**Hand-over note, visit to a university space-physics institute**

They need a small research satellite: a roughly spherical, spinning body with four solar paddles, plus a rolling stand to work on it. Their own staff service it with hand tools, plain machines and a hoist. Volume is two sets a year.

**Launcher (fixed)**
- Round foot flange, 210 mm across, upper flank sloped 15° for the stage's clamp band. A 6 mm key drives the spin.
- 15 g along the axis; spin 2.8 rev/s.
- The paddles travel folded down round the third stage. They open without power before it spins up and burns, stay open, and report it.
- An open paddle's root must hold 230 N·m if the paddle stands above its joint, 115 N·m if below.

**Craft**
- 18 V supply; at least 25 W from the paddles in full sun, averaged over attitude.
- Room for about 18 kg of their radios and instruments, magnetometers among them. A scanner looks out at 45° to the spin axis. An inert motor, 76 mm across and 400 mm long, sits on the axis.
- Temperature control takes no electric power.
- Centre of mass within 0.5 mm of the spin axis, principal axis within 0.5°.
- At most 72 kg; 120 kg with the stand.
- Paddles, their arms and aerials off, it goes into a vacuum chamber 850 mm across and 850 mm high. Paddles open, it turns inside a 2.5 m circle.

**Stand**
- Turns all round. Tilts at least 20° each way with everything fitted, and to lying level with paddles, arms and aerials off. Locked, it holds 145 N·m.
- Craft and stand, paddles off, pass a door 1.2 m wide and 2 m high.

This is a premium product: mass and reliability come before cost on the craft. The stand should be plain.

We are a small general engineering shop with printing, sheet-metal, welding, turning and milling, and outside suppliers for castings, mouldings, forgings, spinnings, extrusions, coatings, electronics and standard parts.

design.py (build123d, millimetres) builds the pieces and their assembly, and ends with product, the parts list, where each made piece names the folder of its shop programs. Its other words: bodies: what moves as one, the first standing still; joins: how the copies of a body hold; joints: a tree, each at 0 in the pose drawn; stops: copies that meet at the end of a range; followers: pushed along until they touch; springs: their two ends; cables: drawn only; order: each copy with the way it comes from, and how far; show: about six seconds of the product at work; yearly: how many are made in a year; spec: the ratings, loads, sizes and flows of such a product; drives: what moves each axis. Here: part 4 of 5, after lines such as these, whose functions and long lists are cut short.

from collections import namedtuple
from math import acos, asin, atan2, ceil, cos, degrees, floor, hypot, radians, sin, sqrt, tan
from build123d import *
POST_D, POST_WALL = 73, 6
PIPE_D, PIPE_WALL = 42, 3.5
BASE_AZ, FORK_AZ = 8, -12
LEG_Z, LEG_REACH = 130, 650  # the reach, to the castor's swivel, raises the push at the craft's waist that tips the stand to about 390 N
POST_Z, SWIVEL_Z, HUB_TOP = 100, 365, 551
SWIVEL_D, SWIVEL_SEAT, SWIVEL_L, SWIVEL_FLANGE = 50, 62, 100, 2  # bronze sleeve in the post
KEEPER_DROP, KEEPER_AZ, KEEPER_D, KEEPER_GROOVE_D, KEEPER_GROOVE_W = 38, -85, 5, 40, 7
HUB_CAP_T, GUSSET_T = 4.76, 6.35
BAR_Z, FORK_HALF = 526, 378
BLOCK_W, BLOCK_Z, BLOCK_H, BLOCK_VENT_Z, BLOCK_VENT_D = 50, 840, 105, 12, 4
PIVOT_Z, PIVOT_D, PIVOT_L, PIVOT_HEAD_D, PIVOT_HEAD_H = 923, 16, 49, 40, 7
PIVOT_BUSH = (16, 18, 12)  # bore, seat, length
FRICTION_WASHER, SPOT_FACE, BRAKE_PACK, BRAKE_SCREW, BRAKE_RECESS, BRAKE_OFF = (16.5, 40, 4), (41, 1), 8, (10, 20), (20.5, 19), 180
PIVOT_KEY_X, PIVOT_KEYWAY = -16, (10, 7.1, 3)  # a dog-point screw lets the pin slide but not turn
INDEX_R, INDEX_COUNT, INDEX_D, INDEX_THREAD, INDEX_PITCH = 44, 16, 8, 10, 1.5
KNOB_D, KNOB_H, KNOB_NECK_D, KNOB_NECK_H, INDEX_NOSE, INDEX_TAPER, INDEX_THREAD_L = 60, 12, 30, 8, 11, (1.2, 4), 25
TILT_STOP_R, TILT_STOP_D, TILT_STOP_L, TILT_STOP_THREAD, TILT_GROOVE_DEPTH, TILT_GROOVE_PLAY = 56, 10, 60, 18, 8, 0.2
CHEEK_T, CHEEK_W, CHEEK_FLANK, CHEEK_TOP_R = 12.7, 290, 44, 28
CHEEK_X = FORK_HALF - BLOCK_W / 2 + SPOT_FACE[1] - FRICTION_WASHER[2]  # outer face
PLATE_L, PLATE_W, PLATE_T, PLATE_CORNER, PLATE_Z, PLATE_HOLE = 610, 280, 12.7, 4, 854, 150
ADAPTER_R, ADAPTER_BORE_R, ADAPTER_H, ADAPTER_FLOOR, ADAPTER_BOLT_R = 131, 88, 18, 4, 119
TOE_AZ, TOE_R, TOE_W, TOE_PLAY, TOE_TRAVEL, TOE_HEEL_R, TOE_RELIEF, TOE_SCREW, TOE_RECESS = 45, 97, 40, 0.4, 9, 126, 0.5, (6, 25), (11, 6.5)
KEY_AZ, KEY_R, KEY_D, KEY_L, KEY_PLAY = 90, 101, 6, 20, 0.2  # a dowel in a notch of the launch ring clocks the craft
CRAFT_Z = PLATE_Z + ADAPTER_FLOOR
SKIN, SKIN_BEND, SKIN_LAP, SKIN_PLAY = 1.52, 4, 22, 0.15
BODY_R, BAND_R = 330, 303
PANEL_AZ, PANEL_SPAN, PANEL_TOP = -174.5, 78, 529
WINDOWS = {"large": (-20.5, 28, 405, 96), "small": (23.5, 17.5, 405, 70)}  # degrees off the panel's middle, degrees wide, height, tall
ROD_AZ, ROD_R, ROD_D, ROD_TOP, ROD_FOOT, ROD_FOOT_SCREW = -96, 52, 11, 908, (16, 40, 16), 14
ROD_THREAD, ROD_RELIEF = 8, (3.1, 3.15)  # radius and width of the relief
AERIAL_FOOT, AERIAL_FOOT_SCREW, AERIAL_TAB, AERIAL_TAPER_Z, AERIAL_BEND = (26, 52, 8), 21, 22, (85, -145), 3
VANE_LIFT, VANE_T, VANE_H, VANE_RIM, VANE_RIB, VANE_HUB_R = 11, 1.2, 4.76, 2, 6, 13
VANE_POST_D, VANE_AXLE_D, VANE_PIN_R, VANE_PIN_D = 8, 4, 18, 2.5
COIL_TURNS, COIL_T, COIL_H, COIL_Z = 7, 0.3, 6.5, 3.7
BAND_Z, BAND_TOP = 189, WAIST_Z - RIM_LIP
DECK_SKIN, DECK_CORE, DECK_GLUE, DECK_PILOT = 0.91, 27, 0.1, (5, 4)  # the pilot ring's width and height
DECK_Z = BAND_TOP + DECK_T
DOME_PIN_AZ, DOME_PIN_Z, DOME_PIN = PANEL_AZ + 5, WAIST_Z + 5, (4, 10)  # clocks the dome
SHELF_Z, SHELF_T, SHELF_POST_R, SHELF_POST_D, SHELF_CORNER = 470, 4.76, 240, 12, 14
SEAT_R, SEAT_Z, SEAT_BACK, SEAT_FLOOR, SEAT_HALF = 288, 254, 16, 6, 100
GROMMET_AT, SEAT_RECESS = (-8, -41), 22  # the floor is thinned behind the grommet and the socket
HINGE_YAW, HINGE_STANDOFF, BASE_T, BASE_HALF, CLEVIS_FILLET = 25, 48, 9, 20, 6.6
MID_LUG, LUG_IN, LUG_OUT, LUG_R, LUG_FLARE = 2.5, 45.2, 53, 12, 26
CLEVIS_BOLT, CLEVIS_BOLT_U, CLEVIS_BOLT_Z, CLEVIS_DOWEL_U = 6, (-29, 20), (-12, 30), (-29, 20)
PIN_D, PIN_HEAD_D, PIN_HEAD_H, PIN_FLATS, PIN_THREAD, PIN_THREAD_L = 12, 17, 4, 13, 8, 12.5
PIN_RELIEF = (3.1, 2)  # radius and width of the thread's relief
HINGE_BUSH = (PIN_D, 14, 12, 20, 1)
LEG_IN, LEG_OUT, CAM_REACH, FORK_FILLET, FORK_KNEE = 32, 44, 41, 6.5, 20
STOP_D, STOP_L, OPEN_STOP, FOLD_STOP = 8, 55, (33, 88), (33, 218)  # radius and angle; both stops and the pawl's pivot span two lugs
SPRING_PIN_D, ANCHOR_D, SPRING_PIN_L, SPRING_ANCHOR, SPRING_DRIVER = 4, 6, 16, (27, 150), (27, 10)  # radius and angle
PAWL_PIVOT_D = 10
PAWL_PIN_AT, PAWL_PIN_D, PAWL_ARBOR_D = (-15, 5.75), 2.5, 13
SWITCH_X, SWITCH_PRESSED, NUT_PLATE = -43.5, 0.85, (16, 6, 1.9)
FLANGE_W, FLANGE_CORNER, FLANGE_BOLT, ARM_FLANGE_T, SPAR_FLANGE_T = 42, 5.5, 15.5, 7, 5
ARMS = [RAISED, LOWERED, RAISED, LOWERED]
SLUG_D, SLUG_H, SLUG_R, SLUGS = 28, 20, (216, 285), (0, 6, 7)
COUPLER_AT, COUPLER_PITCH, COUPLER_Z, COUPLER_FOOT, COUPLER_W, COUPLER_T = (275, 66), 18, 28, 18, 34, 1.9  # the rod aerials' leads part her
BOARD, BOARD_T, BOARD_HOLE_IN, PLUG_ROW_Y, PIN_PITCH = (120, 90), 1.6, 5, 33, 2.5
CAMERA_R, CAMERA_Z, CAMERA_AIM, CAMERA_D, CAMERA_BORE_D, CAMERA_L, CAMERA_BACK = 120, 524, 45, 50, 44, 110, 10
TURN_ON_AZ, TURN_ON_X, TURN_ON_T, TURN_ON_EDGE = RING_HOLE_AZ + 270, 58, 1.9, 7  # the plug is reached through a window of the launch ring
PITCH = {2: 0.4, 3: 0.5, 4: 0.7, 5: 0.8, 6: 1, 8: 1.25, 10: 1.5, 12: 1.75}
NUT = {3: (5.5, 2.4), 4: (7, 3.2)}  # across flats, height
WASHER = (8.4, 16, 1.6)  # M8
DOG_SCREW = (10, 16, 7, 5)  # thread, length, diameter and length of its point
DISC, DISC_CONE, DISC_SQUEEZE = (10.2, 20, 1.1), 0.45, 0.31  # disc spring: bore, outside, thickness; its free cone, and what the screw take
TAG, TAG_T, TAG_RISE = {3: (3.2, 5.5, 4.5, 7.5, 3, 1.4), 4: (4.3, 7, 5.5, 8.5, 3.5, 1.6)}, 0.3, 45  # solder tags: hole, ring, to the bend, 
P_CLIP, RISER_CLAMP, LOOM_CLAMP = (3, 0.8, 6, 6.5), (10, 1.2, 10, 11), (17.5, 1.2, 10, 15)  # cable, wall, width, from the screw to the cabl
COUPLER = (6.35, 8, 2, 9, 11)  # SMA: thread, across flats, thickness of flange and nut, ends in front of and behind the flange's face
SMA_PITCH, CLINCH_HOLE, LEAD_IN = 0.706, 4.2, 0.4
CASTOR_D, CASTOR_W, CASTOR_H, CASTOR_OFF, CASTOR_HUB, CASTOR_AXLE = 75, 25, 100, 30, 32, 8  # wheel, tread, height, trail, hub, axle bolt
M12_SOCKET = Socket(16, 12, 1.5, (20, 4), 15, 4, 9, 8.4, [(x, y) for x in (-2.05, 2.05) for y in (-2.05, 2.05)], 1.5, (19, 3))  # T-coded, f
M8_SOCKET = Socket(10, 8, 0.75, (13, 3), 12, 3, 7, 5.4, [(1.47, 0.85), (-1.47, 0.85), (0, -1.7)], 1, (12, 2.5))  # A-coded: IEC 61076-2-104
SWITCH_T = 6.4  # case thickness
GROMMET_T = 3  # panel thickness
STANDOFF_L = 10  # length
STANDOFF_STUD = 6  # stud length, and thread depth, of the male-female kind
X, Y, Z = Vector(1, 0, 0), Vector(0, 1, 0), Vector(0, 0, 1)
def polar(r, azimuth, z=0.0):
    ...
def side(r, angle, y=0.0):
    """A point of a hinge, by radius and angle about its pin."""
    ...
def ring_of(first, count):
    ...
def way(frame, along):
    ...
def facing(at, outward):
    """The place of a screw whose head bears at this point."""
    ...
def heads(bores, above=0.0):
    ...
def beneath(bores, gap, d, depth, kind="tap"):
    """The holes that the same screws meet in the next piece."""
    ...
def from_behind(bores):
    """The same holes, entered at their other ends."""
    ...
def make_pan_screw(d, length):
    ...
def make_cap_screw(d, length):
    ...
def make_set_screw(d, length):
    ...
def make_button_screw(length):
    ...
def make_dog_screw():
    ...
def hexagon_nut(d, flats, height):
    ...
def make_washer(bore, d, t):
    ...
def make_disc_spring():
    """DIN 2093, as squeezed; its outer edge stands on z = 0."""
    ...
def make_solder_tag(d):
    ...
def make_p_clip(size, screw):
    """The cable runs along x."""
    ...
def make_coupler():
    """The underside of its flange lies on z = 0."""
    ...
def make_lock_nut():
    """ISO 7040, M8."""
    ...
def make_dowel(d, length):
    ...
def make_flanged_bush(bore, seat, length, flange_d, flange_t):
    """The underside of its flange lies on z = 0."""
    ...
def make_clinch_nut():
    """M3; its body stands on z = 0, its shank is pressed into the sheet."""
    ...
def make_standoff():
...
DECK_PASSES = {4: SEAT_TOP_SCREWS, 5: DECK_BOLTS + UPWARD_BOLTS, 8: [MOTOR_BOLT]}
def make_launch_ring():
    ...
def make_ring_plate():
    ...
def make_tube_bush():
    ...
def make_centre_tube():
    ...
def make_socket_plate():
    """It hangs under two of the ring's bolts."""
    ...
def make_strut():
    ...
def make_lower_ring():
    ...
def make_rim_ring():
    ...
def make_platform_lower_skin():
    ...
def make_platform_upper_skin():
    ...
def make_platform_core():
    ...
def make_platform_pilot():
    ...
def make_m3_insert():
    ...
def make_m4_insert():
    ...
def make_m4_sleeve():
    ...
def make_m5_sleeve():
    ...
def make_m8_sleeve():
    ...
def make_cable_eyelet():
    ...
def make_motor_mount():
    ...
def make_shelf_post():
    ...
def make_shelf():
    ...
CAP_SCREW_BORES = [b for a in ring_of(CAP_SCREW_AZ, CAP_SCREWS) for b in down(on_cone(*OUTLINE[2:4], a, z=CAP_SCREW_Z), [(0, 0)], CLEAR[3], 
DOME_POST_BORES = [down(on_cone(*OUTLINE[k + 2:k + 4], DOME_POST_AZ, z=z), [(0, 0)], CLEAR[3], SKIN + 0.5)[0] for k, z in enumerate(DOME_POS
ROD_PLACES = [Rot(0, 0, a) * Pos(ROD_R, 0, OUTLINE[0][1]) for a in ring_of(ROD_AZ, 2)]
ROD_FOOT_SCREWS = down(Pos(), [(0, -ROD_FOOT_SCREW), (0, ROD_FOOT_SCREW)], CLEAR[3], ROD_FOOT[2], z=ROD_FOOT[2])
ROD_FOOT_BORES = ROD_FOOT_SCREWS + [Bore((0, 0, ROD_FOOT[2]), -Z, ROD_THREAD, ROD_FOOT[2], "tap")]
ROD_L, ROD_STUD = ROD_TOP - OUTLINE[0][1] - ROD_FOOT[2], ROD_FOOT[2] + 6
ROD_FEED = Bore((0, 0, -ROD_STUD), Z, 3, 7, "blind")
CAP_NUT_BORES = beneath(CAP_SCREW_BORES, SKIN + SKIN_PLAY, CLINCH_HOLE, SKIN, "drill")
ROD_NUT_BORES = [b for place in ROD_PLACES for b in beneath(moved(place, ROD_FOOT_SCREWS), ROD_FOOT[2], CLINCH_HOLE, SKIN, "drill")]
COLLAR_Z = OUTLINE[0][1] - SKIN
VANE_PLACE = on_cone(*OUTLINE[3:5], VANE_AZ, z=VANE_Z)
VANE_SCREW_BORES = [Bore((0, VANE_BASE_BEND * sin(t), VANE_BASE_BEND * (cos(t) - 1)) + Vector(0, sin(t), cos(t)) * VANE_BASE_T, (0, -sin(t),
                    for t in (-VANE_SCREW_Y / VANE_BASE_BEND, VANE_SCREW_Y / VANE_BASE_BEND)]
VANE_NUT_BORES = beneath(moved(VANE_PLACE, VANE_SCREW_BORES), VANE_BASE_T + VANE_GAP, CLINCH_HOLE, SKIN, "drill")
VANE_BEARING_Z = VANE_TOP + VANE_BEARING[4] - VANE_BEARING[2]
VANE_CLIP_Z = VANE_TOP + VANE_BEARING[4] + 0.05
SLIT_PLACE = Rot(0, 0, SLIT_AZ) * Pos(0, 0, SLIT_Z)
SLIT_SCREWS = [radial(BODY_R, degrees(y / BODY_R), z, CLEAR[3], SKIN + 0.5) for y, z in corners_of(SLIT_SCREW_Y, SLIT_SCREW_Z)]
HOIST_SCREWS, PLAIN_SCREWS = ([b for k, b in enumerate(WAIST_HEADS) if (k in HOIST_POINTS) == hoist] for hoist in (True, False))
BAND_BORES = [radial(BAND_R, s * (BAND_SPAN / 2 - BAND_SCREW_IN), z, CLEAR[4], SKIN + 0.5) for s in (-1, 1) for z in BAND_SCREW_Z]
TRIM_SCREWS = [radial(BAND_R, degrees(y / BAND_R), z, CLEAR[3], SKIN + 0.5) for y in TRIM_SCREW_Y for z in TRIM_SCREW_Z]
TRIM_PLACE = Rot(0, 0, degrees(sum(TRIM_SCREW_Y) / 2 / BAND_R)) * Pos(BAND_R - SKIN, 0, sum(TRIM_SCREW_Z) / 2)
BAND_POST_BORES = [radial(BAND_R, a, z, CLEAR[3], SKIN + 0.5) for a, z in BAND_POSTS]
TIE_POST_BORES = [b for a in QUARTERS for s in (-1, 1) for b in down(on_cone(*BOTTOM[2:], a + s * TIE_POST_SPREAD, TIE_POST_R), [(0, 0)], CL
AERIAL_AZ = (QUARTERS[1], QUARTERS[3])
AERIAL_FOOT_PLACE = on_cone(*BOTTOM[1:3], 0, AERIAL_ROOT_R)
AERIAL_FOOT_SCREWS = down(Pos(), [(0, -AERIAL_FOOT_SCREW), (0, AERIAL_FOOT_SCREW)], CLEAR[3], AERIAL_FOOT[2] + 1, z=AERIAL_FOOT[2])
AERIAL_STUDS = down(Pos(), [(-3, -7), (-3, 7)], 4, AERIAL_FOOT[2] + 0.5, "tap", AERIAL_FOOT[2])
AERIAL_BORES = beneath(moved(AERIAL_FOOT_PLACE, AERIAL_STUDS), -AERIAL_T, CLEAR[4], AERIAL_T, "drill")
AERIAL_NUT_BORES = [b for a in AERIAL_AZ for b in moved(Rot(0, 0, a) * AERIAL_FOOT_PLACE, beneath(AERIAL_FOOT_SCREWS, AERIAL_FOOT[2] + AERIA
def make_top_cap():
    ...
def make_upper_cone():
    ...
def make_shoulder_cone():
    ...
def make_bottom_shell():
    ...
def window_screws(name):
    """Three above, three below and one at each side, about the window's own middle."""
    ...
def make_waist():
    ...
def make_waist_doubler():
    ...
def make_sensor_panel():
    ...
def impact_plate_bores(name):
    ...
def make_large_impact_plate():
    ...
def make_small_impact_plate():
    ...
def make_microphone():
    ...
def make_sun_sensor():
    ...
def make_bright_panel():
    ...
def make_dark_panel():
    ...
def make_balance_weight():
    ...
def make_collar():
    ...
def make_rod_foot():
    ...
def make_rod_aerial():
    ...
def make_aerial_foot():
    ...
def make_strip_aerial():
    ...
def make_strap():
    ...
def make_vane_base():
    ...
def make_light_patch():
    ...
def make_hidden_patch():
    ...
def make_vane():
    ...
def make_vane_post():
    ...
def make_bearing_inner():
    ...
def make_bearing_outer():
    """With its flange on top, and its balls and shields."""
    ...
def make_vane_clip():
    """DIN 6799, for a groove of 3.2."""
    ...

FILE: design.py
def make_bimetal_coil():
    """A ring that grips the post, the turns of strip, and an eye round the vane's pin."""
    inner, outer, steps = VANE_POST_D / 2 + COIL_T / 2, VANE_PIN_R - VANE_PIN_D / 2 - COIL_T / 2 - 0.1, 12 * COIL_TURNS
    edges = [[polar(inner + 0.1 + (outer - inner - 0.1) * k / steps + s * COIL_T / 2, 45 + 30 * k) for k in range(steps + 1)] for s in (-1, 1)]
    with BuildPart() as coil:
        with BuildSketch():
            with BuildLine():
                Spline(*edges[0])
                Spline(*edges[1])
                Line(edges[0][0], edges[1][0])
                Line(edges[0][-1], edges[1][-1])
            make_face()
            for at, bore in (((0, 0), VANE_POST_D), (polar(VANE_PIN_R, 45), VANE_PIN_D + 0.1)):
                with Locations(at):
                    Circle(bore / 2 + COIL_T)
                    Circle(bore / 2, mode=Mode.SUBTRACT)
        extrude(amount=COIL_H)
    return coil.part


# ================================================================ places
LEGS = [Rot(0, 0, a) for a in ring_of(BASE_AZ, 4)]
FEET = [leg * Pos(LEG_REACH, 0, CASTOR_H) for leg in LEGS]
CASTORS = [place * Rot(0, 0, 180) for place in FEET]
FORK = Rot(0, 0, FORK_AZ)
SIDES = [FORK, FORK * Rot(0, 0, 180)]
UPRIGHT_PLATE = Pos(0, GUSSET_T / 2, 0) * Rot(90, 0, 0)
HANGING_PLATE = Pos(0, -GUSSET_T / 2, 0) * Rot(-90, 0, 0)
CHEEKS = [s * Plane((CHEEK_X - CHEEK_T, 0, PIVOT_Z), x_dir=Y, z_dir=X).location for s in SIDES]
PLATE = FORK * Pos(0, 0, PLATE_Z - PLATE_T)
ADAPTER = FORK * Pos(0, 0, PLATE_Z)
CLAMPS = [ADAPTER * Rot(0, 0, a) for a in ring_of(TOE_AZ, 4)]
CLAMP_HEAD = Pos(ADAPTER_BOLT_R, 0, ADAPTER_H - TOE_RECESS[1])
BRAKE_HEAD = facing((BRAKE_FLOOR_X + BRAKE_PACK_H, 0, PIVOT_Z), X)
# The pack stands with its rim on the recess's floor, and the screw's head bears on its inner edge
BRAKE_DISCS = [facing((BRAKE_FLOOR_X + k * DISC[2], 0, PIVOT_Z), X) for k in range(BRAKE_PACK)]
INDEX = FORK * facing((FORK_HALF + BLOCK_W / 2, 0, PIVOT_Z - INDEX_R), X)
TILT_STOP = SIDES[1] * facing((FORK_HALF + BLOCK_W / 2, 0, PIVOT_Z - TILT_STOP_R), X)
CRAFT = Pos(0, 0, CRAFT_Z)
SEATS = [CRAFT * place for place in SEAT_PLACES]
HINGES = [place * hinge_in_seat(arm) for place, arm in zip(SEATS, ARMS)]
FORKS = [hinge * fork_in_hinge(arm) for hinge, arm in zip(HINGES, ARMS)]
BEAMS = [place * beam_layout(arm)[0] for place, arm in zip(FORKS, ARMS)]
PADDLES = [CRAFT * Rot(0, 0, a) * paddle_in_quarter(arm) for a, arm in zip(QUARTERS, ARMS)]
PAWLS = [hinge * Plane(PAWL_PIVOT - Y * 0.2, x_dir=X, z_dir=-Y).location for hinge in HINGES]
SWITCHES = [hinge * SWITCH_PLACE for hinge in HINGES]
FACES = [Pos(), Rot(0, 180, 0)]
HALVES = [Pos(), Rot(180, 0, 0)]
BAYS = [paddle * Pos(x, 0, 0) for paddle in PADDLES for x in STATIONS]
PANEL = CRAFT * Rot(0, 0, PANEL_AZ)
IMPACT_PLATES = {name: PANEL * Rot(0, 0, WINDOWS[name][0]) for name in WINDOWS}
BRIGHT_PANELS = [CRAFT * Rot(0, 0, BETWEEN[k]) for k in (1, 3)]
DARK_PANELS = [CRAFT * Rot(0, 0, BETWEEN[k]) for k in (0, 2)]
AERIALS = [CRAFT * Rot(0, 0, a) for a in AERIAL_AZ]
VANE = CRAFT * VANE_PLACE
CAMERA = CRAFT * CAMERA_PLACE
TURN_ON = CRAFT * Rot(0, 0, TURN_ON_AZ) * facing(TURN_ON_BORE.at, X)
PADDLE_SOCKETS = [place * seat_socket(arm) for place, arm in zip(SEATS, ARMS)]
LEAD_CLIPS = [[*[beam_place * clip for clip in beam_clips(arm)], fork_place * fork_clip(arm)] for beam_place, fork_place, arm in zip(BEAMS, FORKS, ARMS)]
STRIP_PLACES = [place * strip for place in SEATS for strip in SEAT_STRIPS]
COUPLERS = [CRAFT * COUPLER_PLACE * head for head in heads(COUPLER_BORES)]
SLUG_BORES = [TRIM_STATIONS[k] for k in SLUGS]
# Inside the skin, each aerial's feed has a solder tag for the lead's core, and one nut of its foot a tag for the braid
STRIP_FEEDS = [place * AERIAL_FOOT_PLACE * Plane(AERIAL_STUDS[0].at - Z * (AERIAL_FOOT[2] + 0.12), x_dir=X, z_dir=-Z).location for place in AERIALS]
STRIP_EARTHS = [CRAFT * Plane(from_behind([b])[0].at + b.along * 1.5, x_dir=way(feed, X), z_dir=b.along).location for b, feed in zip(AERIAL_NUT_BORES[::2], STRIP_FEEDS)]
ROD_FEEDS = [CRAFT * place * Plane((0, 0, ROD_FOOT[2] - ROD_STUD), x_dir=X, z_dir=-Z).location for place in ROD_PLACES]
ROD_EARTHS = [CRAFT * place * Plane((0, ROD_FOOT_SCREW, -SKIN - 1.5), x_dir=X, z_dir=-Z).location for place in ROD_PLACES]
BOARDS = [CRAFT * slot * Pos(0, 0, STANDOFF_L) for slot in (POWER_SLOT, SIGNAL_SLOT)]


def screwed(frames, bores, screw, above=0.0):
    """A copy of the screw at each hole, in each of the frames."""
    return [frame * head * screw for frame in frames for head in heads(bores, above)]


if __name__ == "__main__":
    pan = {size: make_pan_screw(*size) for size in ((2, 5), (2, 16), (3, 5), (3, 6), (3, 8), (3, 16), (3, 25), (4, 10), (4, 12), (4, 20))}
    cap = {size: make_cap_screw(*size) for size in ((4, 8), (4, 10), (4, 12), (4, 16), (4, 40), (5, 10), (5, 12), (5, 22), (5, 25), (5, 40), (6, 16), (6, 20), TOE_SCREW,
                                                    (8, 16), (8, 30), (8, 40), BRAKE_SCREW, (TILT_STOP_D, TILT_STOP_L))}
    dowel = {size: make_dowel(*size) for size in ((PAWL_PIN_D, 16), (VANE_PIN_D, 14), DOME_PIN, (4, 12), (4, 14), (4, 20), (6, 16), (KEY_D, KEY_L), (STOP_D, STOP_L),
                                                  (PAWL_PIVOT_D, STOP_L))}
    leg, foot, clinch_nut, ring_plate, seat_strip, p_clip = make_leg(), make_foot(), make_clinch_nut(), make_ring_plate(), make_seat_strip(), make_p_clip(P_CLIP, 3)
    paddle_socket, paddle_nut, paddle_plug, hinge_washer = make_socket(M8_SOCKET), hexagon_nut(M8_SOCKET.panel, *M8_SOCKET.nut), make_paddle_plug(), make_washer(*WASHER)
    castor_plate, castor_fork, castor_wheel, castor_pedal = make_castor_plate(), make_castor_fork(), make_castor_wheel(), make_castor_pedal()
    fork_bar, upright, hub_gusset, corner_gusset = make_fork_bar(), make_upright(), make_hub_gusset(), make_corner_gusset()
    cheek, ledge, pivot_pin, pivot_bush = make_cheek(), make_ledge(), make_pivot_pin(), make_washer(*PIVOT_BUSH)
    pivot_lock, toe_clamp, friction_washer, disc_spring = make_dog_screw(), make_toe_clamp(), make_friction_washer(), make_disc_spring()
    strut, shelf_post, raised_seat, lowered_seat, grommet = make_strut(), make_shelf_post(), make_raised_seat(), make_lowered_seat(), make_grommet()
    clevis, raised_fork, lowered_fork, raised_beam, lowered_beam = make_clevis(), make_raised_fork(), make_lowered_fork(), make_raised_beam(), make_lowered_beam()
    hinge_bush, hinge_pin, hinge_nut, arbor = make_flanged_bush(*HINGE_BUSH), make_hinge_pin(), make_lock_nut(), make_arbor()
    right_spring, left_spring, pawl, pawl_spring, pawl_spacer = make_right_spring(), make_left_spring(), make_pawl(), make_pawl_spring(), make_pawl_spacer()
    switch_case, switch_plunger, switch_terminals, nut_plate = make_switch_case(), make_switch_plunger(), make_switch_terminals(), make_nut_plate()
    spar, spar_flange, module_core, module_skin, root_clip, cell_strip = make_spar(), make_spar_flange(), make_module_core(), make_module_skin(), make_root_clip(), make_cell_strip()
    unit, battery, board_post, slug, hoist_screw = make_potted_unit(), make_battery(), make_board_post(), make_trim_slug(), make_button_screw(10)
    coupler, coupler_nut, nut, tag = make_coupler(), hexagon_nut(*COUPLER[:3]), {d: hexagon_nut(d, *NUT[d]) for d in NUT}, {d: make_solder_tag(d) for d in TAG}
    bright_panel, dark_panel, weight, standoff, strap = make_bright_panel(), make_dark_panel(), make_balance_weight(), make_standoff(), make_strap()
    aerial_foot, strip_aerial, rod_foot, rod_aerial = make_aerial_foot(), make_strip_aerial(), make_rod_foot(), make_rod_aerial()
    microphone, open_patch, hidden_patch, eyelet = make_microphone(), make_light_patch(), make_hidden_patch(), make_cable_eyelet()
    loom_clamp, riser_clamp = make_p_clip(LOOM_CLAMP, 4), make_p_clip(RISER_CLAMP, 4)

    assembly = Compound(children=[
        Pos(0, 0, SWIVEL_Z - SWIVEL_FLANGE) * make_post(),  # Post-1
        *[place * Pos(0, 0, LEG_Z) * leg for place in LEGS],  # Leg
        *[place * foot for place in FEET],  # Foot
        *[place * castor_plate for place in CASTORS],  # Castor plate
        *[place * castor_fork for place in CASTORS],  # Castor fork
        *[place * castor_wheel for place in CASTORS],  # Castor wheel
        *[place * castor_pedal for place in CASTORS],  # Castor pedal
        *screwed(CASTORS, CASTOR_BORES, cap[8, 16]),  # Castor bolt
        Pos(0, 0, SWIVEL_Z) * make_swivel_sleeve(),  # Swivel sleeve-1
        facing(polar(POST_D / 2, KEEPER_AZ, SWIVEL_Z - KEEPER_DROP), polar(1, KEEPER_AZ)) * make_set_screw(KEEPER_D, 16),  # Keeper screw-1
        Pos(0, 0, SWIVEL_Z) * make_spindle(),  # Spindle-1
        Pos(0, 0, HUB_Z) * make_fork_hub(),  # Fork hub-1
        Pos(0, 0, HUB_TOP) * make_hub_cap(),  # Hub cap-1
        *[s * Pos(0, 0, BAR_Z) * fork_bar for s in SIDES],  # Fork bar
        *[s * Pos(FORK_HALF, 0, BAR_Z) * Rot(0, -90, 0) * upright for s in SIDES],  # Upright
        *[s * Pos(POST_D / 2, 0, BAR_Z - PIPE_D / 2) * HANGING_PLATE * hub_gusset for s in SIDES],  # Hub gusset
        *[s * Pos(FORK_HALF - PIPE_D / 2, 0, BAR_Z + PIPE_D / 2) * Rot(0, 0, 180) * UPRIGHT_PLATE * corner_gusset for s in SIDES],  # Corner gusset
        SIDES[0] * Pos(FORK_HALF, 0, BLOCK_Z) * make_index_block(),  # Index block-1
        SIDES[1] * Pos(FORK_HALF, 0, BLOCK_Z) * make_stop_block(),  # Stop block-1
        TILT_STOP * cap[TILT_STOP_D, TILT_STOP_L],  # Tilt stop-1
        *[s * Pos(PIVOT_HEAD_X, 0, PIVOT_Z) * Rot(0, -90, 0) * pivot_pin for s in SIDES],  # Pivot pin
        *[s * facing((x, 0, PIVOT_Z), X) * friction_washer for x in (CHEEK_X, PIVOT_HEAD_X) for s in SIDES],  # Friction washer
        *[s * place * disc_spring for s in SIDES for place in BRAKE_DISCS],  # Disc spring
        *[s * BRAKE_HEAD * cap[BRAKE_SCREW] for s in SIDES],  # Brake screw
        *[s * Pos(FORK_HALF + PIVOT_KEY_X, 0, PIVOT_Z + PIVOT_R - PIVOT_KEYWAY[2] + 0.2 + DOG_SCREW[1]) * pivot_lock for s in SIDES],  # Pivot lock screw
        INDEX * make_index_knob(),  # Index knob-1
        *[place * cheek for place in CHEEKS],  # Cheek
        *[place * Pos(0, 0, (CHEEK_T - PIVOT_BUSH[2]) / 2) * pivot_bush for place in CHEEKS],  # Pivot bush
        *[s * Pos(LEDGE_X, 0, PIVOT_Z - CHEEK_DROP) * ledge for s in SIDES],  # Ledge
        PLATE * make_cross_plate(),  # Cross plate-1
        *screwed([PLATE], PLATE_BORES, cap[8, 30]),  # Plate bolt
        ADAPTER * make_adapter_ring(),  # Adapter ring-1
        *screwed([ADAPTER], ADAPTER_SCREWS, cap[6, 20]),  # Adapter screw
        ADAPTER * Pos(polar(KEY_R, KEY_AZ, -KEY_L / 2)) * dowel[KEY_D, KEY_L],  # Key pin-1
        *[place * toe_clamp for place in CLAMPS],  # Toe clamp
        *[place * CLAMP_HEAD * cap[TOE_SCREW] for place in CLAMPS],  # Clamp screw

        CRAFT * make_launch_ring(),  # Launch ring-1
        *[CRAFT * place * ring_plate for place in RING_PLATES],  # Ring plate
        *screwed([CRAFT * place for place in RING_PLATES], RING_PLATE_BORES, pan[3, 6]),  # Ring plate screw
        CRAFT * make_centre_tube(),  # Centre tube-1
        *[CRAFT * heads([b], TURN_ON_T * under)[0] * cap[5, 22] for b, under in zip(RING_BOLTS, UNDER_TURN_ON)],  # Ring bolt
        CRAFT * Rot(0, 0, TURN_ON_AZ) * make_socket_plate(),  # Socket plate-1
        TURN_ON * make_socket(M12_SOCKET),  # Turn-on socket-1
        TURN_ON * Pos(0, 0, -TURN_ON_T - M12_SOCKET.nut[1]) * hexagon_nut(M12_SOCKET.panel, *M12_SOCKET.nut),  # Socket nut-1
        TURN_ON * Pos(0, 0, M12_SOCKET.flange[1]) * make_turn_on_plug(),  # Turn-on plug-1
        *screwed([CRAFT], TUBE_PORT, make_tube_bush()),  # Tube bush
        CRAFT * make_lower_ring(),  # Lower ring-1
        *[CRAFT * Rot(0, 0, a) * Pos(0, 0, BAND_Z) * strut for a in QUARTERS],  # Strut
        *screwed([CRAFT * Rot(0, 0, a) * Pos(0, 0, BAND_Z) for a in QUARTERS], STRUT_SCREWS, cap[5, 10]),  # Strut screw
        *[place * raised_seat for place in SEATS[::2]],  # Raised seat
        *[place * lowered_seat for place in SEATS[1::2]],  # Lowered seat
        *[place * facing((0, *GROMMET_AT), X) * grommet for place in SEATS],  # Grommet
        *[place * paddle_socket for place in PADDLE_SOCKETS],  # Paddle socket
        *[place * Pos(0, 0, -GROMMET_T - M8_SOCKET.nut[1]) * paddle_nut for place in PADDLE_SOCKETS],  # Paddle socket nut
        *[place * Pos(0, 0, M8_SOCKET.flange[1]) * paddle_plug for place in PADDLE_SOCKETS],  # Paddle plug
        *[place * seat_strip for place in STRIP_PLACES],  # Seat strip
        *screwed(STRIP_PLACES, STRIP_BORES, pan[2, 5]),  # Strip screw
        *screwed([CRAFT], SEAT_BOTTOM_SCREWS, cap[4, 16]),  # Lower seat screw
        *screwed([CRAFT], SEAT_TOP_SCREWS, cap[4, 40]),  # Upper seat screw
        CRAFT * make_platform_lower_skin(),  # Platform lower skin-1
        CRAFT * make_platform_core(),  # Platform core-1
        CRAFT * make_platform_upper_skin(),  # Platform upper skin-1
        CRAFT * Pos(0, 0, BAND_TOP - DECK_PILOT[1]) * make_platform_pilot(),  # Platform pilot-1
        *screwed([CRAFT], DECK_TAPS[3], make_m3_insert(), -DECK_SKIN),  # M3 insert
        *screwed([CRAFT], DECK_TAPS[4], make_m4_insert(), -DECK_SKIN),  # M4 insert
        *screwed([CRAFT], DECK_PASSES[4], make_m4_sleeve(), -DECK_SKIN),  # M4 sleeve
        *screwed([CRAFT], DECK_PASSES[5], make_m5_sleeve(), -DECK_SKIN),  # M5 sleeve
        *screwed([CRAFT], DECK_PASSES[8], make_m8_sleeve(), -DECK_SKIN),  # M8 sleeve
        *screwed([CRAFT], DECK_BOLTS, cap[5, 40]),  # Platform bolt
        *screwed([CRAFT], EYELET_BORES, eyelet),  # Cable eyelet
        CRAFT * make_rim_ring(),  # Rim ring-1
        *screwed([CRAFT], RIM_SCREW_BORES, pan[3, 6]),  # Rim screw
        CRAFT * facing(polar(BODY_R - 0.2, DOME_PIN_AZ, DOME_PIN_Z), polar(-1, DOME_PIN_AZ)) * dowel[DOME_PIN],  # Dome pin-1
        CRAFT * Pos(0, 0, DECK_Z) * make_motor_mount(),  # Motor mount-1
        CRAFT * Pos(0, 0, DECK_Z) * make_rocket_motor(),  # Rocket motor-1
        CRAFT * heads([MOTOR_BOLT])[0] * cap[8, 40],  # Motor bolt-1
        *[CRAFT * Pos(polar(SHELF_POST_R, a, DECK_Z)) * shelf_post for a in BETWEEN],  # Shelf post
        *screwed([CRAFT], UPWARD_BOLTS, cap[5, 40]),  # Mount bolt
        CRAFT * make_shelf(),  # Shelf-1
        *screwed([CRAFT], SHELF_BOLTS, cap[5, 12]),  # Shelf bolt

        *[CRAFT * UNIT_SLOTS[k] * unit for k in (0, 3)],  # VHF transmitter
        CRAFT * UNIT_SLOTS[1] * unit,  # Command receiver-1
        CRAFT * UNIT_SLOTS[2] * unit,  # Digital unit-1
        CRAFT * UNIT_SLOTS[4] * unit,  # VLF receiver-1
        CRAFT * UNIT_SLOTS[5] * unit,  # Command decoder-1
        CRAFT * UNIT_SLOTS[6] * unit,  # UHF transmitter-1
        CRAFT * UNIT_SLOTS[7] * unit,  # Converter-1
        *[CRAFT * slot * battery for slot in BATTERY_SLOTS],  # Battery
        *screwed([CRAFT], UNIT_SCREWS, cap[4, 12]),  # Unit screw
        *screwed([CRAFT], SLUG_BORES, slug),  # Trim slug
        *screwed([CRAFT], SLUG_BORES, cap[5, 25], SLUG_H),  # Slug screw
        CRAFT * COUPLER_PLACE * make_coupler_bracket(),  # Coupler bracket-1
        *screwed([CRAFT * COUPLER_PLACE], COUPLER_FOOT_BORES, pan[3, 8]),  # Coupler bracket screw
        *[place * coupler for place in COUPLERS],  # Aerial coupler
        *[place * Pos(0, 0, -COUPLER_T - COUPLER[2]) * coupler_nut for place in COUPLERS],  # Coupler nut
        *screwed([CRAFT], BOARD_FEET, board_post),  # Board post
        BOARDS[0] * make_power_board(),  # Power board-1
        BOARDS[1] * make_signal_board(),  # Signal board-1
        *screwed([CRAFT], BOARD_FEET, pan[3, 6], STANDOFF_L + BOARD_T),  # Board screw
        *[CRAFT * place * loom_clamp for place in LOOM_CLAMPS],  # Loom clamp
        *[CRAFT * place * riser_clamp for place in RISER_CLAMPS],  # Riser clamp
        *screwed([CRAFT], CLAMP_TAPS, cap[4, 10], 2 * LOOM_CLAMP[1]),  # Harness screw
        CRAFT * SHELF_SLOTS["Ion chamber"] * make_instrument("Ion chamber"),  # Ion chamber-1
        CRAFT * SHELF_SLOTS["Counter telescope"] * make_instrument("Counter telescope"),  # Counter telescope-1
        CRAFT * SHELF_SLOTS["Scintillation counter"] * make_instrument("Scintillation counter"),  # Scintillation counter-1
        CRAFT * SHELF_SLOTS["Fluxgate"] * make_instrument("Fluxgate"),  # Fluxgate-1
        CRAFT * SHELF_SLOTS["Search coil"] * make_instrument("Search coil"),  # Search coil-1
        CRAFT * SHELF_SLOTS["Camera counter"] * make_instrument("Camera counter"),  # Camera counter-1
        *screwed([CRAFT], INSTRUMENT_SCREWS, cap[4, 8]),  # Instrument screw
        *screwed([CRAFT], BRACKET_SCREWS, cap[4, 10]),  # Bracket screw
        CRAFT * BRACKET_PLACE * make_camera_bracket(),  # Camera bracket-1
        CAMERA * make_camera_tube(),  # Camera tube-1

        CAMERA * Pos(0, 0, CAMERA_BACK) * make_camera_mirror(),  # Camera mirror-1
        CAMERA * heads(EYE_BORES)[0] * make_camera_eye(),  # Camera eye-1
        *screwed([CRAFT * BRACKET_PLACE], BRACKET_TOP_BORES, cap[4, 12]),  # Camera screw

        CRAFT * make_bottom_shell(),  # Bottom shell-1
        *screwed([CRAFT], BOTTOM_SCREW_BORES, pan[4, 10]),  # Bottom screw
        *[CRAFT * Rot(0, 0, a) * strap for a in QUARTERS],  # Strap
        *screwed([CRAFT], TIE_POST_BORES, standoff, -SKIN - STANDOFF_L - 0.02),  # Bottom tie post
        *screwed([CRAFT], TIE_POST_BORES, pan[3, 6]),  # Bottom tie screw
        *[place * AERIAL_FOOT_PLACE * aerial_foot for place in AERIALS],  # Aerial foot
        *screwed([place * AERIAL_FOOT_PLACE for place in AERIALS], AERIAL_FOOT_SCREWS, pan[3, 16]),  # Aerial foot screw
        *screwed([CRAFT], from_behind(AERIAL_NUT_BORES), clinch_nut),  # Aerial foot nut
        *[place * strip_aerial for place in AERIALS],  # Strip aerial
        *screwed(AERIALS, AERIAL_BORES[1:], pan[4, 12]),  # Aerial screw
        *screwed(AERIALS, AERIAL_BORES[:1], pan[4, 20]),  # Feed screw
        *[place * Pos(0, 0, z) * nut[4] for place in STRIP_FEEDS for z in (0, NUT[4][1] + TAG_T)],  # Feed nut
        *[place * Pos(0, 0, NUT[4][1]) * tag[4] for place in STRIP_FEEDS],  # Strip feed tag
        *[place * tag[3] for place in STRIP_EARTHS + ROD_EARTHS],  # Earth tag
        *[place * Pos(0, 0, TAG_T) * nut[3] for place in STRIP_EARTHS + ROD_EARTHS],  # Earth nut
        *[place * bright_panel for place in BRIGHT_PANELS],  # Bright panel
        *[place * dark_panel for place in DARK_PANELS],  # Dark panel
        *screwed(BRIGHT_PANELS + DARK_PANELS, BAND_BORES, pan[4, 10]),  # Band screw
        *[place * TRIM_PLACE * weight for place in BRIGHT_PANELS],  # Balance weight
        *screwed(BRIGHT_PANELS, TRIM_SCREWS, pan[3, 8]),  # Weight screw
        *screwed(BRIGHT_PANELS, BAND_POST_BORES, standoff, -SKIN - STANDOFF_L - 0.02),  # Band tie post
        *screwed(BRIGHT_PANELS, BAND_POST_BORES, pan[3, 6]),  # Band tie screw
        CRAFT * make_waist(),  # Waist-1
        CRAFT * make_waist_doubler(),  # Waist doubler-1
        CRAFT * make_shoulder_cone(),  # Shoulder cone-1
        CRAFT * make_upper_cone(),  # Upper cone-1
        CRAFT * make_top_cap(),  # Top cap-1
        *screwed([CRAFT], CAP_SCREW_BORES, pan[3, 5]),  # Cap screw
        *screwed([CRAFT], from_behind(CAP_NUT_BORES), clinch_nut),  # Cap nut
        *screwed([CRAFT], DOME_POST_BORES, standoff, -SKIN - STANDOFF_L - 0.02),  # Dome tie post
        *screwed([CRAFT], DOME_POST_BORES, pan[3, 6]),  # Dome tie screw
        *screwed([CRAFT], PLAIN_SCREWS, pan[4, 10]),  # Waist screw
        *screwed([CRAFT], HOIST_SCREWS, hoist_screw),  # Hoist point screw
        CRAFT * Pos(0, 0, COLLAR_Z) * make_collar(),  # Collar-1
        *[CRAFT * place * rod_foot for place in ROD_PLACES],  # Rod foot
        *screwed([CRAFT * place for place in ROD_PLACES], ROD_FOOT_SCREWS, pan[3, 25]),  # Rod foot screw
        *screwed([CRAFT], from_behind(ROD_NUT_BORES), clinch_nut),  # Rod foot nut
        *[CRAFT * place * Pos(0, 0, ROD_FOOT[2]) * rod_aerial for place in ROD_PLACES],  # Rod aerial
        *[place * tag[3] for place in ROD_FEEDS],  # Rod feed tag
        *[place * Pos(0, 0, TAG_T) * pan[3, 6] for place in ROD_FEEDS],  # Rod feed screw
        PANEL * make_sensor_panel(),  # Sensor panel-1
        IMPACT_PLATES["large"] * make_large_impact_plate(),  # Large impact plate-1
        IMPACT_PLATES["small"] * make_small_impact_plate(),  # Small impact plate-1
        *[copy for name in WINDOWS for copy in screwed([IMPACT_PLATES[name]], window_screws(name), pan[3, 5])],  # Impact plate screw
        *[copy for name in WINDOWS for copy in screwed([IMPACT_PLATES[name]], from_behind(impact_plate_bores(name)), clinch_nut)],  # Impact plate nut
        *[IMPACT_PLATES[name] * facing((BODY_R - SKIN - 0.08, 0, WINDOWS[name][2]), -X) * microphone for name in WINDOWS],  # Microphone
        CRAFT * SLIT_PLACE * make_sun_sensor(),  # Sun sensor-1
        *screwed([CRAFT * SLIT_PLACE], SLIT_SCREWS, pan[3, 6]),  # Sun sensor screw
        VANE * make_vane_base(),  # Vane base-1
        *screwed([VANE], VANE_SCREW_BORES, pan[3, 6]),  # Vane screw
        *screwed([CRAFT], from_behind(VANE_NUT_BORES), clinch_nut),  # Vane nut
        VANE * Rot(0, 0, 180) * open_patch,  # Light patch-1
        VANE * open_patch,  # Dark patch-1
        *[VANE * Rot(0, 0, turn) * hidden_patch for turn in (0, 180)],  # Hidden patch
        VANE * make_vane_post(),  # Vane post-1
        VANE * Pos(0, 0, COIL_Z) * make_bimetal_coil(),  # Bimetal coil-1
        VANE * Pos(0, 0, VANE_LIFT) * make_vane(),  # Vane-1
        VANE * Pos(polar(VANE_PIN_R, 45, 0.7)) * dowel[VANE_PIN_D, 14],  # Vane pin-1
        VANE * Pos(0, 0, VANE_BEARING_Z) * make_bearing_inner(),  # Vane bearing inner-1
        VANE * Pos(0, 0, VANE_BEARING_Z) * make_bearing_outer(),  # Vane bearing outer-1
        VANE * Pos(0, 0, VANE_CLIP_Z) * make_vane_clip(),  # Vane clip-1

        *[place * clevis for place in HINGES],  # Clevis
        *screwed(HINGES, CLEVIS_BOLTS, cap[CLEVIS_BOLT, 16], SEAT_FLOOR),  # Clevis bolt
        *screwed(HINGES, CLEVIS_DOWELS, dowel[4, 14], -BASE_T + 0.5),  # Clevis dowel
        *[place * facing(side(*OPEN_STOP, LUG_OUT), -Y) * dowel[STOP_D, STOP_L] for place in HINGES],  # Open stop
        *[place * facing(side(*FOLD_STOP, LUG_OUT), -Y) * dowel[STOP_D, STOP_L] for place in HINGES],  # Fold stop
        *[place * facing(side(*SPRING_ANCHOR, -SPRING_PIN_L / 2), Y) * dowel[6, 16] for place in HINGES],  # Spring anchor
        *[place * facing((0, LUG_OUT, 0), Y) * hinge_pin for place in HINGES],  # Hinge pin
        *[place * facing((0, LUG_OUT - PIN_SHOULDER, 0), -Y) * hinge_washer for place in HINGES],  # Hinge washer
        *[place * facing((0, LUG_OUT - PIN_SHOULDER - WASHER[2], 0), -Y) * hinge_nut for place in HINGES],  # Hinge nut
        *[place * facing((0, s * (MID_LUG + 0.3), 0), Y * s) * arbor for place in HINGES for s in (1, -1)],  # Arbor
        *[place * right_spring for place in HINGES],  # Right spring
        *[place * left_spring for place in HINGES],  # Left spring
        *[place * pawl for place in PAWLS],  # Pawl
        *[place * Pos(*PAWL_PIN_AT, 0.5) * dowel[PAWL_PIN_D, 16] for place in PAWLS],  # Pawl pin
        *[place * facing(PAWL_PIVOT + Y * LUG_T, -Y) * dowel[PAWL_PIVOT_D, STOP_L] for place in HINGES],  # Pawl pivot
        *[place * facing((PAWL_PIVOT.X, MID_LUG + 0.1, PAWL_PIVOT.Z), Y) * pawl_spacer for place in HINGES],  # Pawl spacer
        *[place * Pos(PAWL_PIVOT.X, 0, PAWL_PIVOT.Z) * pawl_spring for place in HINGES],  # Pawl spring
        *[place * switch_case for place in SWITCHES],  # Latch switch case
        *[place * Pos(0, -SWITCH_PRESSED, 0) * switch_plunger for place in SWITCHES],  # Latch switch plunger
        *[place * switch_terminals for place in SWITCHES],  # Latch switch terminals
        *screwed(HINGES, SWITCH_SCREWS, pan[2, 16]),  # Switch screw
        *[place * Pos(0, 0, SWITCH_T) * nut_plate for place in SWITCHES],  # Nut plate
        *[place * raised_fork for place in FORKS[::2]],  # Raised fork
        *[place * lowered_fork for place in FORKS[1::2]],  # Lowered fork
        *[place * facing((0, s * LEG_OUT, 0), Y * s) * hinge_bush for place in HINGES for s in (1, -1)],  # Hinge bush
        *[place * facing(side(*SPRING_DRIVER, s * LEG_OUT), Y * -s) * dowel[4, 20] for place in HINGES for s in (1, -1)],  # Spring driver
        *[place * raised_beam for place in BEAMS[::2]],  # Raised beam
        *[place * lowered_beam for place in BEAMS[1::2]],  # Lowered beam
        *[place * p_clip for places in LEAD_CLIPS for place in places],  # Lead clip
        *[place * Pos(0, 0, 2 * P_CLIP[1]) * pan[3, 6] for places in LEAD_CLIPS for place in places],  # Lead clip screw
        *[place * SPAR_FLANGE_PLACE * spar_flange for place in PADDLES],  # Spar flange
        *screwed([place * SPAR_FLANGE_PLACE for place in PADDLES], SPAR_FLANGE_BORES, cap[4, 12]),  # Flange bolt
        *screwed([place * SPAR_FLANGE_PLACE for place in PADDLES], SPAR_DOWELS, dowel[4, 12], -SPAR_FLANGE_T),  # Flange dowel
        *screwed([place * SPAR_FLANGE_PLACE for place in PADDLES], SOCKET_BORES, pan[3, 6]),  # Socket screw
        *[place * spar for place in PADDLES],  # Spar
        *[bay * half * module_core for bay in BAYS for half in HALVES],  # Module core
        *[bay * face * Rot(0, 0, 90) * module_skin for bay in BAYS for face in FACES],  # Module skin
        *[bay * half * face * CELL_PLACE * cell_strip for bay in BAYS for half in HALVES for face in FACES],  # Cell strip
        *[bay * face * Pos(0, 0, CLIP_Z) * root_clip for bay in BAYS for face in FACES],  # Root clip
        *screwed([bay * face * Pos(0, 0, CLIP_Z) for bay in BAYS for face in FACES], CLIP_BORES, pan[3, 5]),  # Clip screw
    ])


# ================================================================ product
def copies(name, count, group=0):
    """The names of so many copies; group 1 is the next so many, and so on."""
    return [f"{name}-{group * count + k + 1}" for k in range(count)]


def xyz(v):
    return [round(c, 4) for c in Vector(v)]


def made(material, finish, *names, **more):
    return {name: {"folder": name.lower().replace(" ", "_"), "material": material, "finish": finish, **more} for name in names}


def standard(size, *names, finish="stainless steel"):
    return {name: {"bought": size, "finish": finish} for name in names}


def thread(male, d, start, end, pitch=None):
    return {"male": male, "d": d, "pitch": pitch or PITCH[d], "from": xyz(start), "to": xyz(end)}


def tapped(bores):
    return [thread(False, b.d, b.at, Vector(b.at) + Vector(b.along).normalized() * b.depth) for b in bores]


def connector(kind, name, grams):
    face = kind.flange[1]
    return sold(name, "brass", "nickel", grams, threads=[thread(True, kind.panel, (0, 0, 0), (0, 0, -kind.tail), kind.pitch), thread(False, kind.mate, (0, 0, face), (0, 0, face - kind.deep), 1)])


def connector_nut(kind, grams):
    flats, high = kind.nut
    return sold(f"lock nut M{kind.panel} x {kind.pitch}, {flats} across flats, brass", "brass", "nickel", grams, threads=[thread(False, kind.panel, (0, 0, 0), (0, 0, high), kind.pitch)])


def connector_plug(kind, name, finish, grams):
    return sold(name, "brass", finish, grams, threads=[thread(True, kind.mate, (0, 0, 0), (0, 0, 2 - kind.deep), 1)])


def sold(name, material, finish, grams, **more):
    return {"bought": name, "material": material, "finish": finish, "grams": grams, **more}


ALLOY, SHEET, STEEL, LAMINATE = "aluminium 6061-T6", "aluminium 5052-H32", "mild steel S235", "phenolic laminate"
GREY, BLACK, WHITE = "#a9abad paint", "#141416 paint", "white paint"
CASTOR = "swivel castor with brake, 75 x 25 PU, plate 77 x 67, 75 kg"
LONG_PIN = sold(f"hardened dowel pin {STOP_D} m6 x {STOP_L}, steel, ISO 8734", "hardened steel, 60 HRC", "ground steel", 21.6)
BEARING = "flanged miniature ball bearing SF684ZZ, 4 x 9 x 4, stainless, dry-lubricated"
SWITCH = "subminiature microswitch 20 x 10 x 6.4, 5 A 250 V, solder"
STANDOFF = sold("hexagon standoff M3 x 10, female-female, 5.5 across flats, brass", "brass", "brass", 1.76,
                threads=[thread(False, 3, (0, 0, end), (0, 0, STANDOFF_L / 2)) for end in (0, STANDOFF_L)])

pieces = {
    **made(STEEL, GREY, "Post", "Leg", "Foot", "Spindle", "Fork hub", "Hub cap", "Fork bar", "Upright", "Hub gusset", "Corner gusset", "Stop block"),
    **made(STEEL, GREY, "Index block", threads=tapped(INDEX_BORES[:1])),
    **made("phosphor bronze", "bronze", "Swivel sleeve"),
    **made("alloy steel 42CrMo4", "nickel", "Pivot pin", threads=tapped(PIVOT_BORES)),
    **made(LAMINATE, "#4a3524 plastic", "Friction washer"),
    **made("stainless steel 420", "stainless steel", "Pawl"),
    **made("aluminium 7075-T6", "aluminium", "Clevis"),
    **made("stainless steel 304", "stainless steel", "Nut plate"),
    **made("stainless steel 420", "stainless steel", "Hinge pin", threads=[thread(True, PIN_THREAD, (0, 0, -PIN_SHOULDER - PIN_RELIEF[1]), (0, 0, -PIN_END))]),
    **made("alloy steel 42CrMo4", "nickel", "Index knob", threads=[thread(True, INDEX_THREAD, (0, 0, -4), (0, 0, -INDEX_THREAD_L))]),
    **made(ALLOY, "aluminium", "Cheek", "Ledge", "Cross plate", "Adapter ring", "Toe clamp", "Centre tube", "Lower ring", "Strut", "Raised seat", "Lowered seat",
           "Platform lower skin", "Platform upper skin", "Platform pilot", "M3 insert", "M4 insert", "M4 sleeve", "M5 sleeve", "M8 sleeve",
           "Rim ring", "Motor mount", "Shelf post", "Shelf", "Raised fork", "Lowered fork", "Raised beam", "Lowered beam",
           "Spar flange", "Spar", "Vane"),
    **made(ALLOY, "#3a3a3c paint", "Launch ring", "Collar", "Camera tube"),
    **made("aluminium 7075-T6", WHITE, "Rod aerial", threads=[thread(True, ROD_THREAD, (0, 0, -ROD_RELIEF[1]), (0, 0, -ROD_STUD)), *tapped([ROD_FEED])]),
    **made(SHEET, "polished aluminium", "Top cap", "Upper cone", "Bright panel"),
    **made(SHEET, BLACK, "Shoulder cone", "Waist", "Waist doubler", "Bottom shell", "Dark panel", "Hidden patch"),
    **made(SHEET, WHITE, "Sensor panel", "Light patch"),
    **made(SHEET, BLACK, "Dark patch", folder="light_patch"),
    **made(SHEET, "aluminium", "Coupler bracket", "Camera bracket", "Strap", "Strip aerial", "Large impact plate", "Small impact plate", "Root clip",
           "Socket plate", "Seat strip", "Ring plate", "Module skin"),
    **made(SHEET, "#4a4a4c paint", "Vane base"),
    **made("brass C360", "brass", "Balance weight", "Trim slug", "Vane post"),
    **made(LAMINATE, "#e4e2da plastic", "Aerial foot", "Cable eyelet", "Tube bush"),
    **made(LAMINATE, "#e4e2da plastic", "Rod foot", threads=tapped(ROD_FOOT_BORES[2:])),
    **made("acetal (POM)", "black plastic", "Arbor", "Pawl spacer"),
    **made("spring steel", "blackened steel", "Right spring", "Left spring", "Pawl spring"),
    **made("FR4", "green", "Power board", "Signal board"),
    "Castor plate": sold(CASTOR, "zinc steel", "zinc steel", 153),
    "Castor fork": sold(CASTOR, "zinc steel", "zinc steel", 232),
    "Castor wheel": sold(CASTOR, "polyurethane", "grey", 87),
    "Castor pedal": sold(CASTOR, "steel", "black lacquer", 39),
    **dict.fromkeys(("Open stop", "Fold stop"), LONG_PIN),
    "Pawl pivot": sold(f"hardened dowel pin {PAWL_PIVOT_D} m6 x {STOP_L}, steel, ISO 8734", "hardened steel, 60 HRC", "ground steel", 33.7),
    "Turn-on socket": connector(M12_SOCKET, "circular power connector M12 T, 4 pins, panel, front mount, 63 V, 12 A", 20.6),
    "Socket nut": connector_nut(M12_SOCKET, 2.8),
    "Turn-on plug": connector_plug(M12_SOCKET, "shorting plug M12 T, 4 pins, 12 A", "red plastic", 14),
    "Paddle socket": connector(M8_SOCKET, "circular connector M8 A, 3 pins, panel, front mount, 60 V, 3 A", 6.15),
    "Paddle socket nut": connector_nut(M8_SOCKET, 1),
    "Paddle plug": connector_plug(M8_SOCKET, "angled M8 plug with a turning screw ring, moulded onto a 3 mm cable, 3 pins, 3 A", "black plastic", 5.9),
    "Lead clip": sold("nylon P-clip for a 3 mm cable, 6 wide, M3, black", "nylon", "black plastic", 0.15),
    "Riser clamp": sold("nylon P-clip for a 10 mm bundle, 10 wide, M4, black", "nylon", "black plastic", 0.8),
    "Loom clamp": sold("nylon P-clip for a 17.5 mm bundle, 10 wide, M4, black", "nylon", "black plastic", 1.2),
    "Aerial coupler": sold("SMA bulkhead coupler, jack to jack, 50 ohm", "brass", "gold", 4.5, threads=[thread(True, COUPLER[0], (0, 0, 0), (0, 0, -COUPLER[4]), SMA_PITCH)]),
    "Coupler nut": sold("SMA nut 1/4-36, 8 across flats", "brass", "gold", 0.4, threads=[thread(False, COUPLER[0], (0, 0, 0), (0, 0, COUPLER[2]), SMA_PITCH)]),
    "Strip feed tag": sold("solder tag M4, tail bent up 45 deg", "brass", "tin", 0.147),
    **dict.fromkeys(("Rod feed tag", "Earth tag"), sold("solder tag M3, tail bent up 45 deg", "brass", "tin", 0.105)),
    "Pivot bush": sold("wrapped composite bush 16 x 18 x 12", "mild steel strip with sintered bronze and PTFE lining", "tin-plated steel", 4.7),
    "Disc spring": sold(f"disc spring 20 x 10.2 x 1.1 of series A to DIN 2093, squeezed by {DISC_SQUEEZE}", "spring steel 51CrV4", "blackened steel", 2.01),
    "Pivot lock screw": sold("set screw with dog point M10 x 16, ISO 4028", "alloy steel", "blackened steel", 6.7,
                             threads=[thread(True, DOG_SCREW[0], (0, 0, 0), (0, 0, DOG_SCREW[3] - DOG_SCREW[1]))]),
    "Hinge bush": sold("flanged composite bush 12 x 14 x 12, flange 20", "mild steel strip with sintered bronze and PTFE lining", "tin-plated steel", 5.1),
    "Grommet": sold("rubber grommet for a 12 mm hole, 12 x 8, 3 mm panel", "rubber", "black rubber", 1.03, flexible=True),
    "Latch switch case": sold(SWITCH, "pbt", "black plastic", 1.3),
    "Latch switch plunger": sold(SWITCH, "pbt", "black plastic", 0.02),
    "Latch switch terminals": sold(SWITCH, "brass", "silver-plated", 0.28),
    "Board post": sold("male-female hexagon standoff M3 x 10 + 6, 5.5 across flats, brass", "brass", "brass", 2.23,
                       threads=[thread(True, 3, (0, 0, -0.75), (0, 0, -STANDOFF_STUD)), thread(False, 3, (0, 0, STANDOFF_L), (0, 0, STANDOFF_L - STANDOFF_STUD))]),
    "Bottom tie post": STANDOFF,
    "Band tie post": STANDOFF,
    "Dome tie post": STANDOFF,
    # Honeycomb comes from its maker cut to shape; the grams count the two adhesive films that bond it
    "Module core": sold("aluminium honeycomb 3/8-5052-.002, vented, 48 kg/m3, cut to a wedge", "aluminium honeycomb", "aluminium", 10.3),
    "Platform core": sold("aluminium honeycomb 1/8-5052-.001, vented, 72 kg/m3, slice 27 thick", "aluminium honeycomb", "aluminium", 790),
    "Cell strip": sold("solar cell shingle strip, 50 silicon cells 10 x 20 under glass, with blocking diode, 22 V 0.04 A", "silicon", "#17191f paint", 18.6),
    "Battery": sold("sealed nickel-cadmium battery, 14 F cells, 18 V 4 Ah, with fuse, thermal cut-out and 10k thermistor", "steel", "#8d9094 paint", 4100),
    "VHF transmitter": sold("potted VHF telemetry transmitter 108 MHz, 18 V 1.5 W", "aluminium", "gold", 1300),
    "UHF transmitter": sold("potted UHF transmitter 378 MHz, 5 W output, 18 V 40 W", "aluminium", "gold", 1900),
    "Command receiver": sold("potted command receiver, 18 V 0.5 W", "aluminium", "gold", 1400),
    "VLF receiver": sold("potted VLF receiver 15 kHz, 18 V 0.2 W", "aluminium", "gold", 1200),
    "Digital unit": sold("potted digital telemetry unit 1, 8 and 64 bit/s, 18 V 1.5 W", "aluminium", "gold", 1700),
    "Command decoder": sold("potted command decoder, 30 relay outputs, 18 V 0.5 W", "aluminium", "gold", 1400),
    "Converter": sold("potted transistor converter, 18 V 6 W", "aluminium", "gold", 1900),
    "Ion chamber": sold("ionisation chamber with Geiger tube and amplifier, 0.3 W", "aluminium", "aluminium", 1000),
    "Counter telescope": sold("lead-shielded telescope of seven proportional counters, 0.4 W", "brass", "brass", 2300),
    "Scintillation counter": sold("scintillation counter with photomultiplier, 0.3 W", "aluminium", "aluminium", 1200),
    "Fluxgate": sold("fluxgate magnetometer, 0.3 W", "epoxy", "brown plastic", 300),
    "Search coil": sold("search coil magnetometer, 0.1 W", "epoxy", "brown plastic", 700),
    "Camera counter": sold("potted counter for the television scanner, 0.2 W", "aluminium", "gold", 350),
    "Camera mirror": sold("concave mirror 42 mm, focal length 61 mm", "glass", "chrome", 18),
    "Camera eye": sold("phototransistor on a 5 mm stalk", "brass", "nickel", 5),
    "Microphone": sold("piezoelectric contact microphone 20 mm", "steel", "nickel", 15),
    "Sun sensor": sold("slit sun sensor with photodiode", "aluminium", "#c8c8c8 paint", 180, threads=tapped(beneath(SLIT_SCREWS, SKIN, 3, 8))),
    "Rocket motor": sold("solid rocket motor 76 mm, inert", "steel", "#55575a paint", 2300, threads=[thread(False, 8, (0, 0, 0), (0, 0, 16))]),
    "Bimetal coil": sold(f"bimetal spiral, strip {COIL_T} x {COIL_H}, {COIL_TURNS} turns", "bimetal strip", "nickel", 7.8, flexible=True),
    "Vane bearing inner": sold(BEARING, "stainless steel 440C", "ground steel", 0.3),
    "Vane bearing outer": sold(BEARING, "stainless steel 440C", "ground steel", 0.9),
    **standard("ISO4762 M10x60", "Tilt stop", finish="blackened steel"),
    **standard("ISO4762 M10x20", "Brake screw", finish="blackened steel"),
    **standard("ISO4762 M6x25", "Clamp screw"),
    **standard("ISO4026 M5x16", "Keeper screw", finish="blackened steel"),
    **standard("ISO4762 M8x30", "Plate bolt", finish="blackened steel"),
    **standard("ISO4762 M8x40", "Motor bolt"),
    **standard("ISO4762 M8x16", "Castor bolt", finish="blackened steel"),
    **standard("ISO4762 M6x20", "Adapter screw"),
    **standard("ISO4762 M5x25", "Slug screw"),
    **standard("ISO4762 M5x22", "Ring bolt"),
    **standard("ISO4762 M5x40", "Platform bolt", "Mount bolt"),
    **standard("ISO4762 M6x16", "Clevis bolt"),
    **standard("ISO4762 M5x12", "Shelf bolt"),
    **standard("ISO4762 M5x10", "Strut screw"),
    **standard("ISO4762 M4x40", "Upper seat screw"),
    **standard("ISO4762 M4x16", "Lower seat screw"),
    **standard("ISO4762 M4x12", "Camera screw", "Flange bolt", "Unit screw"),
    **standard("ISO4762 M4x10", "Bracket screw", "Harness screw"),
    **standard("ISO4762 M4x8", "Instrument screw"),
    **standard("ISO7380 M6x10", "Hoist point screw"),
    **standard("ISO7045 M4x20", "Feed screw"),
    **standard("ISO7045 M4x12", "Aerial screw"),
    **standard("ISO7045 M4x10", "Bottom screw", "Band screw", "Waist screw"),
    **standard("ISO7045 M3x25", "Rod foot screw"),
    **standard("ISO7045 M3x16", "Aerial foot screw"),
    **standard("ISO7045 M3x8", "Weight screw", "Coupler bracket screw"),
    **standard("ISO7045 M3x6", "Board screw", "Bottom tie screw", "Band tie screw", "Sun sensor screw", "Socket screw", "Vane screw", "Ring plate screw", "Lead clip screw",
               "Rod feed screw", "Dome tie screw", "Rim screw"),
    **standard("ISO7045 M3x5", "Cap screw", "Clip screw", "Impact plate screw"),
    **standard("ISO7045 M2x16", "Switch screw"),
    **standard("ISO7045 M2x5", "Strip screw"),
    **standard("ISO7040 M8", "Hinge nut"),
    **standard("ISO4032 M4", "Feed nut"),
    **standard("ISO4032 M3", "Earth nut"),
    **standard("ISO7089 M8", "Hinge washer"),
    **standard("CLINCH M3", "Cap nut", "Rod foot nut", "Vane nut", "Impact plate nut", "Aerial foot nut"),
    **standard("ISO2338 6x20", "Key pin"),
    **standard("ISO2338 6x16", "Spring anchor"),
    **standard("ISO2338 4x20", "Spring driver"),
    **standard("ISO2338 4x14", "Clevis dowel"),
    **standard("ISO2338 4x12", "Flange dowel"),
    **standard("ISO2338 4x10", "Dome pin"),
    **standard("ISO2338 2.5x14", "Vane pin"),
    **standard("ISO2338 2.5x16", "Pawl pin"),
    **standard("DIN6799 3.2", "Vane clip"),
}

bodies = {
    "base": [],
    "fork": ["Spindle-1", "Fork hub-1", "Hub cap-1", "Index block-1", "Stop block-1",
             *[c for name in ("Fork bar", "Upright", "Hub gusset", "Corner gusset", "Pivot pin", "Pivot lock screw") for c in copies(name, 2)],
             *copies("Friction washer", 4), *copies("Disc spring", 2 * len(BRAKE_DISCS))],
    "index knob": ["Index knob-1"],
    "tilt stop": ["Tilt stop-1"],
    "cradle": ["Cross plate-1", "Adapter ring-1", "Key pin-1", *copies("Cheek", 2), *copies("Pivot bush", 2), *copies("Ledge", 2),
               *copies("Plate bolt", 6), *copies("Adapter screw", 4)],
    **{f"brake {n}": [f"Brake screw-{n}"] for n in (1, 2)},
    **{f"clamp {n}": [f"Clamp screw-{n}"] for n in range(1, 5)},
    **{f"toe {n}": [f"Toe clamp-{n}"] for n in range(1, 5)},
    "vane": ["Vane-1", "Vane pin-1", "Vane bearing outer-1"],
}
SLACKENED, DRAWN_BACK = {f"clamp {n}": 360 for n in range(1, 5)}, {f"toe {n}": TOE_TRAVEL for n in range(1, 5)}
UNCLAMPED = {**SLACKENED, **DRAWN_BACK}
BRAKES_OFF = {f"brake {n}": BRAKE_OFF for n in (1, 2)}
LIFT = 760  # the paddles fold only once the craft is clear of the stand
INDEX_OUT = 360 * 8
